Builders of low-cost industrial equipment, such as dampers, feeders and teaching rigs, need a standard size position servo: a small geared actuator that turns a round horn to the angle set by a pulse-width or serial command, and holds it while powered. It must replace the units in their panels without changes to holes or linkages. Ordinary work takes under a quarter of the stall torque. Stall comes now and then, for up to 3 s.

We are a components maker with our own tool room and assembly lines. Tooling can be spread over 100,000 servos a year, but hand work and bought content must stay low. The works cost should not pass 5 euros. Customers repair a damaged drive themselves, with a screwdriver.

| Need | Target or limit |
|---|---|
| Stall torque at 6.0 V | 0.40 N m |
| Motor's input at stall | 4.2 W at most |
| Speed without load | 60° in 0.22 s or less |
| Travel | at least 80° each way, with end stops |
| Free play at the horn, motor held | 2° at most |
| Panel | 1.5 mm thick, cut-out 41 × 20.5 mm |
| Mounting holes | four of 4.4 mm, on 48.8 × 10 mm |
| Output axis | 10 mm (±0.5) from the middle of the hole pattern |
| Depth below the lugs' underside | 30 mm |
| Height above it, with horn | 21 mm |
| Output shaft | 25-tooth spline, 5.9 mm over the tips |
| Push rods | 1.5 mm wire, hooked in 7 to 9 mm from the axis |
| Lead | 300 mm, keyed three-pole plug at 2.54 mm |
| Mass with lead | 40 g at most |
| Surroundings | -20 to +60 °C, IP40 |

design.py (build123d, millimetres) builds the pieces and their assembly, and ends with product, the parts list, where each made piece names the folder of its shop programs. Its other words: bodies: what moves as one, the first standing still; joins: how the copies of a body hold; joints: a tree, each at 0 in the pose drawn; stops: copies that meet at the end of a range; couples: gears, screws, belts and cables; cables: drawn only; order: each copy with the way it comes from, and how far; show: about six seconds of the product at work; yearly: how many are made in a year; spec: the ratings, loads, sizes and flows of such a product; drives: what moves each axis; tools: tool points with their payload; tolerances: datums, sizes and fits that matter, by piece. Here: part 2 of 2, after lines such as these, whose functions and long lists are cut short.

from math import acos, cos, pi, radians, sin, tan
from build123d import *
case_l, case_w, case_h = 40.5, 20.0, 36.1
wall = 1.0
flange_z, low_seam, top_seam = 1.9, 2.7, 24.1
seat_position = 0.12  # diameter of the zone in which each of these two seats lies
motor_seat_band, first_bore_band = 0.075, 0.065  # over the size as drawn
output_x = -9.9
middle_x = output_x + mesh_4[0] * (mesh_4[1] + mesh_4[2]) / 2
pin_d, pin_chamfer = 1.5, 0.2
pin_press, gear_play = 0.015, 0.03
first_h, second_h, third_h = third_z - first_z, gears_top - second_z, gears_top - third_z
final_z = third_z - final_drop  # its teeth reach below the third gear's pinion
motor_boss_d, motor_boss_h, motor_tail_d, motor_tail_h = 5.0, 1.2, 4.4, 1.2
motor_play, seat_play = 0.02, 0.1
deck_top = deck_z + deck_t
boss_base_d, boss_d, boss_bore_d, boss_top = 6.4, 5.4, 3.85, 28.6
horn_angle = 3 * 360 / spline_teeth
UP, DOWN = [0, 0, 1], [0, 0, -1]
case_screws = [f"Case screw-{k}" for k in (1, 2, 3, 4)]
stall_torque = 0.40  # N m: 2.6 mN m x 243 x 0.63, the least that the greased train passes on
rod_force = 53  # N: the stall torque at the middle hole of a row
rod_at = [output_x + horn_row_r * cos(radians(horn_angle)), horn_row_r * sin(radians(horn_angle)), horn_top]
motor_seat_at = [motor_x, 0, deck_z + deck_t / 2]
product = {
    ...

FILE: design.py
    "order": [
        {"group": "electrics", "steps": [
            {"put": ["Motor-1", "Motor shaft-1"]},
            {"put": ["Motor pinion-1"], "from": UP, "travel": 5},
            {"put": ["Insulator-1"], "from": DOWN, "travel": 5},
            {"put": ["Board-1"], "from": DOWN, "travel": 5},
        ]},
        {"group": "cover", "steps": [
            {"put": ["Top cover-1"]},
            {"put": ["Output bush-1"], "from": DOWN, "travel": 16},
        ]},
        {"put": ["Middle case-1"]},
        # The potentiometer goes in alone: it is pushed by its body until both hooks latch, and glued while the case is open
        {"put": ["Potentiometer-1", "Potentiometer shaft-1"], "from": DOWN, "travel": 32},
        {"put": ["Grommet-1"], "from": DOWN, "travel": 6},
        # The cradle guides the motor while the board slides onto the potentiometer's leads, which are then soldered from below
        {"put": ["@electrics"], "from": DOWN, "travel": 32},
        # The lead comes with the electrics, soldered to the board and with the plug crimped on, and is laid into the grommet
        {"put": ["Plug-1", "Plug contact-1", "Plug contact-2", "Plug contact-3"], "from": UP, "travel": 10},
        {"put": ["Bottom cover-1"], "from": DOWN, "travel": 6},
        # Each gear is greased on its teeth, bore and thrust faces as it goes in, and so are the output boss and the bush
        {"put": ["First gear-1"], "path": [[0, 0, 1.7], [0, -20, 0]]},
        {"put": ["Long pin-1", "Short pin-1"], "from": UP, "travel": 10},
        {"put": ["Second gear-1"], "from": UP, "travel": 12},
        {"put": ["Final gear-1"], "from": UP, "travel": 12},
        {"put": ["Third gear-1"], "from": UP, "travel": 18},
        {"put": ["@cover"], "from": UP, "travel": 20},
        {"put": case_screws, "from": DOWN, "travel": 32},
        {"put": ["Name label-1"], "from": UP, "travel": 10},
        {"put": ["Serial label-1"], "from": [-1, 0, 0], "travel": 10},
        {"put": ["Horn-1"], "from": UP, "travel": 6},
        {"put": ["Horn screw-1"], "from": UP, "travel": 12},
    ],
    "show": [
        {"move": {"output": 60}, "seconds": 1},
        {"move": {"output": -60}, "seconds": 1.2},
        {"move": {"output": 90}, "seconds": 1.4},
        {"move": {"output": -90}, "seconds": 1.6},
        {"move": {"output": 0}, "seconds": 1},
    ],
    # What sets the centres of the first mesh. The case's datums are its lower rim, the motor's seat and the output boss.
    "tolerances": {
        "Middle case": {"datums": [[0, (case_w - wall) / 2, low_seam], motor_seat_at, [output_x, boss_d / 2, (final_z + boss_top) / 2]],
                        "features": [{"at": motor_seat_at, "d": motor_boss_d + motor_play, "size": [0, motor_seat_band], "position": seat_position},
                                     {"at": [middle_x, 0, deck_top], "d": pin_d - pin_press, "position": seat_position}]},
        "First gear": {"features": [{"at": [0, 0, first_h / 2], "d": pin_d + gear_play, "size": [0, first_bore_band]}]},
    },
    "spec": {"grams": 36, "volts": 6, "watts": 4.2, "ip": 40,
             "loads": [{"joint": "output", "newton_metres": stall_torque},
                       {"on": "Horn-1", "newtons": rod_force, "at": rod_at, "way": [-sin(radians(horn_angle)), cos(radians(horn_angle)), 0]}]},
}
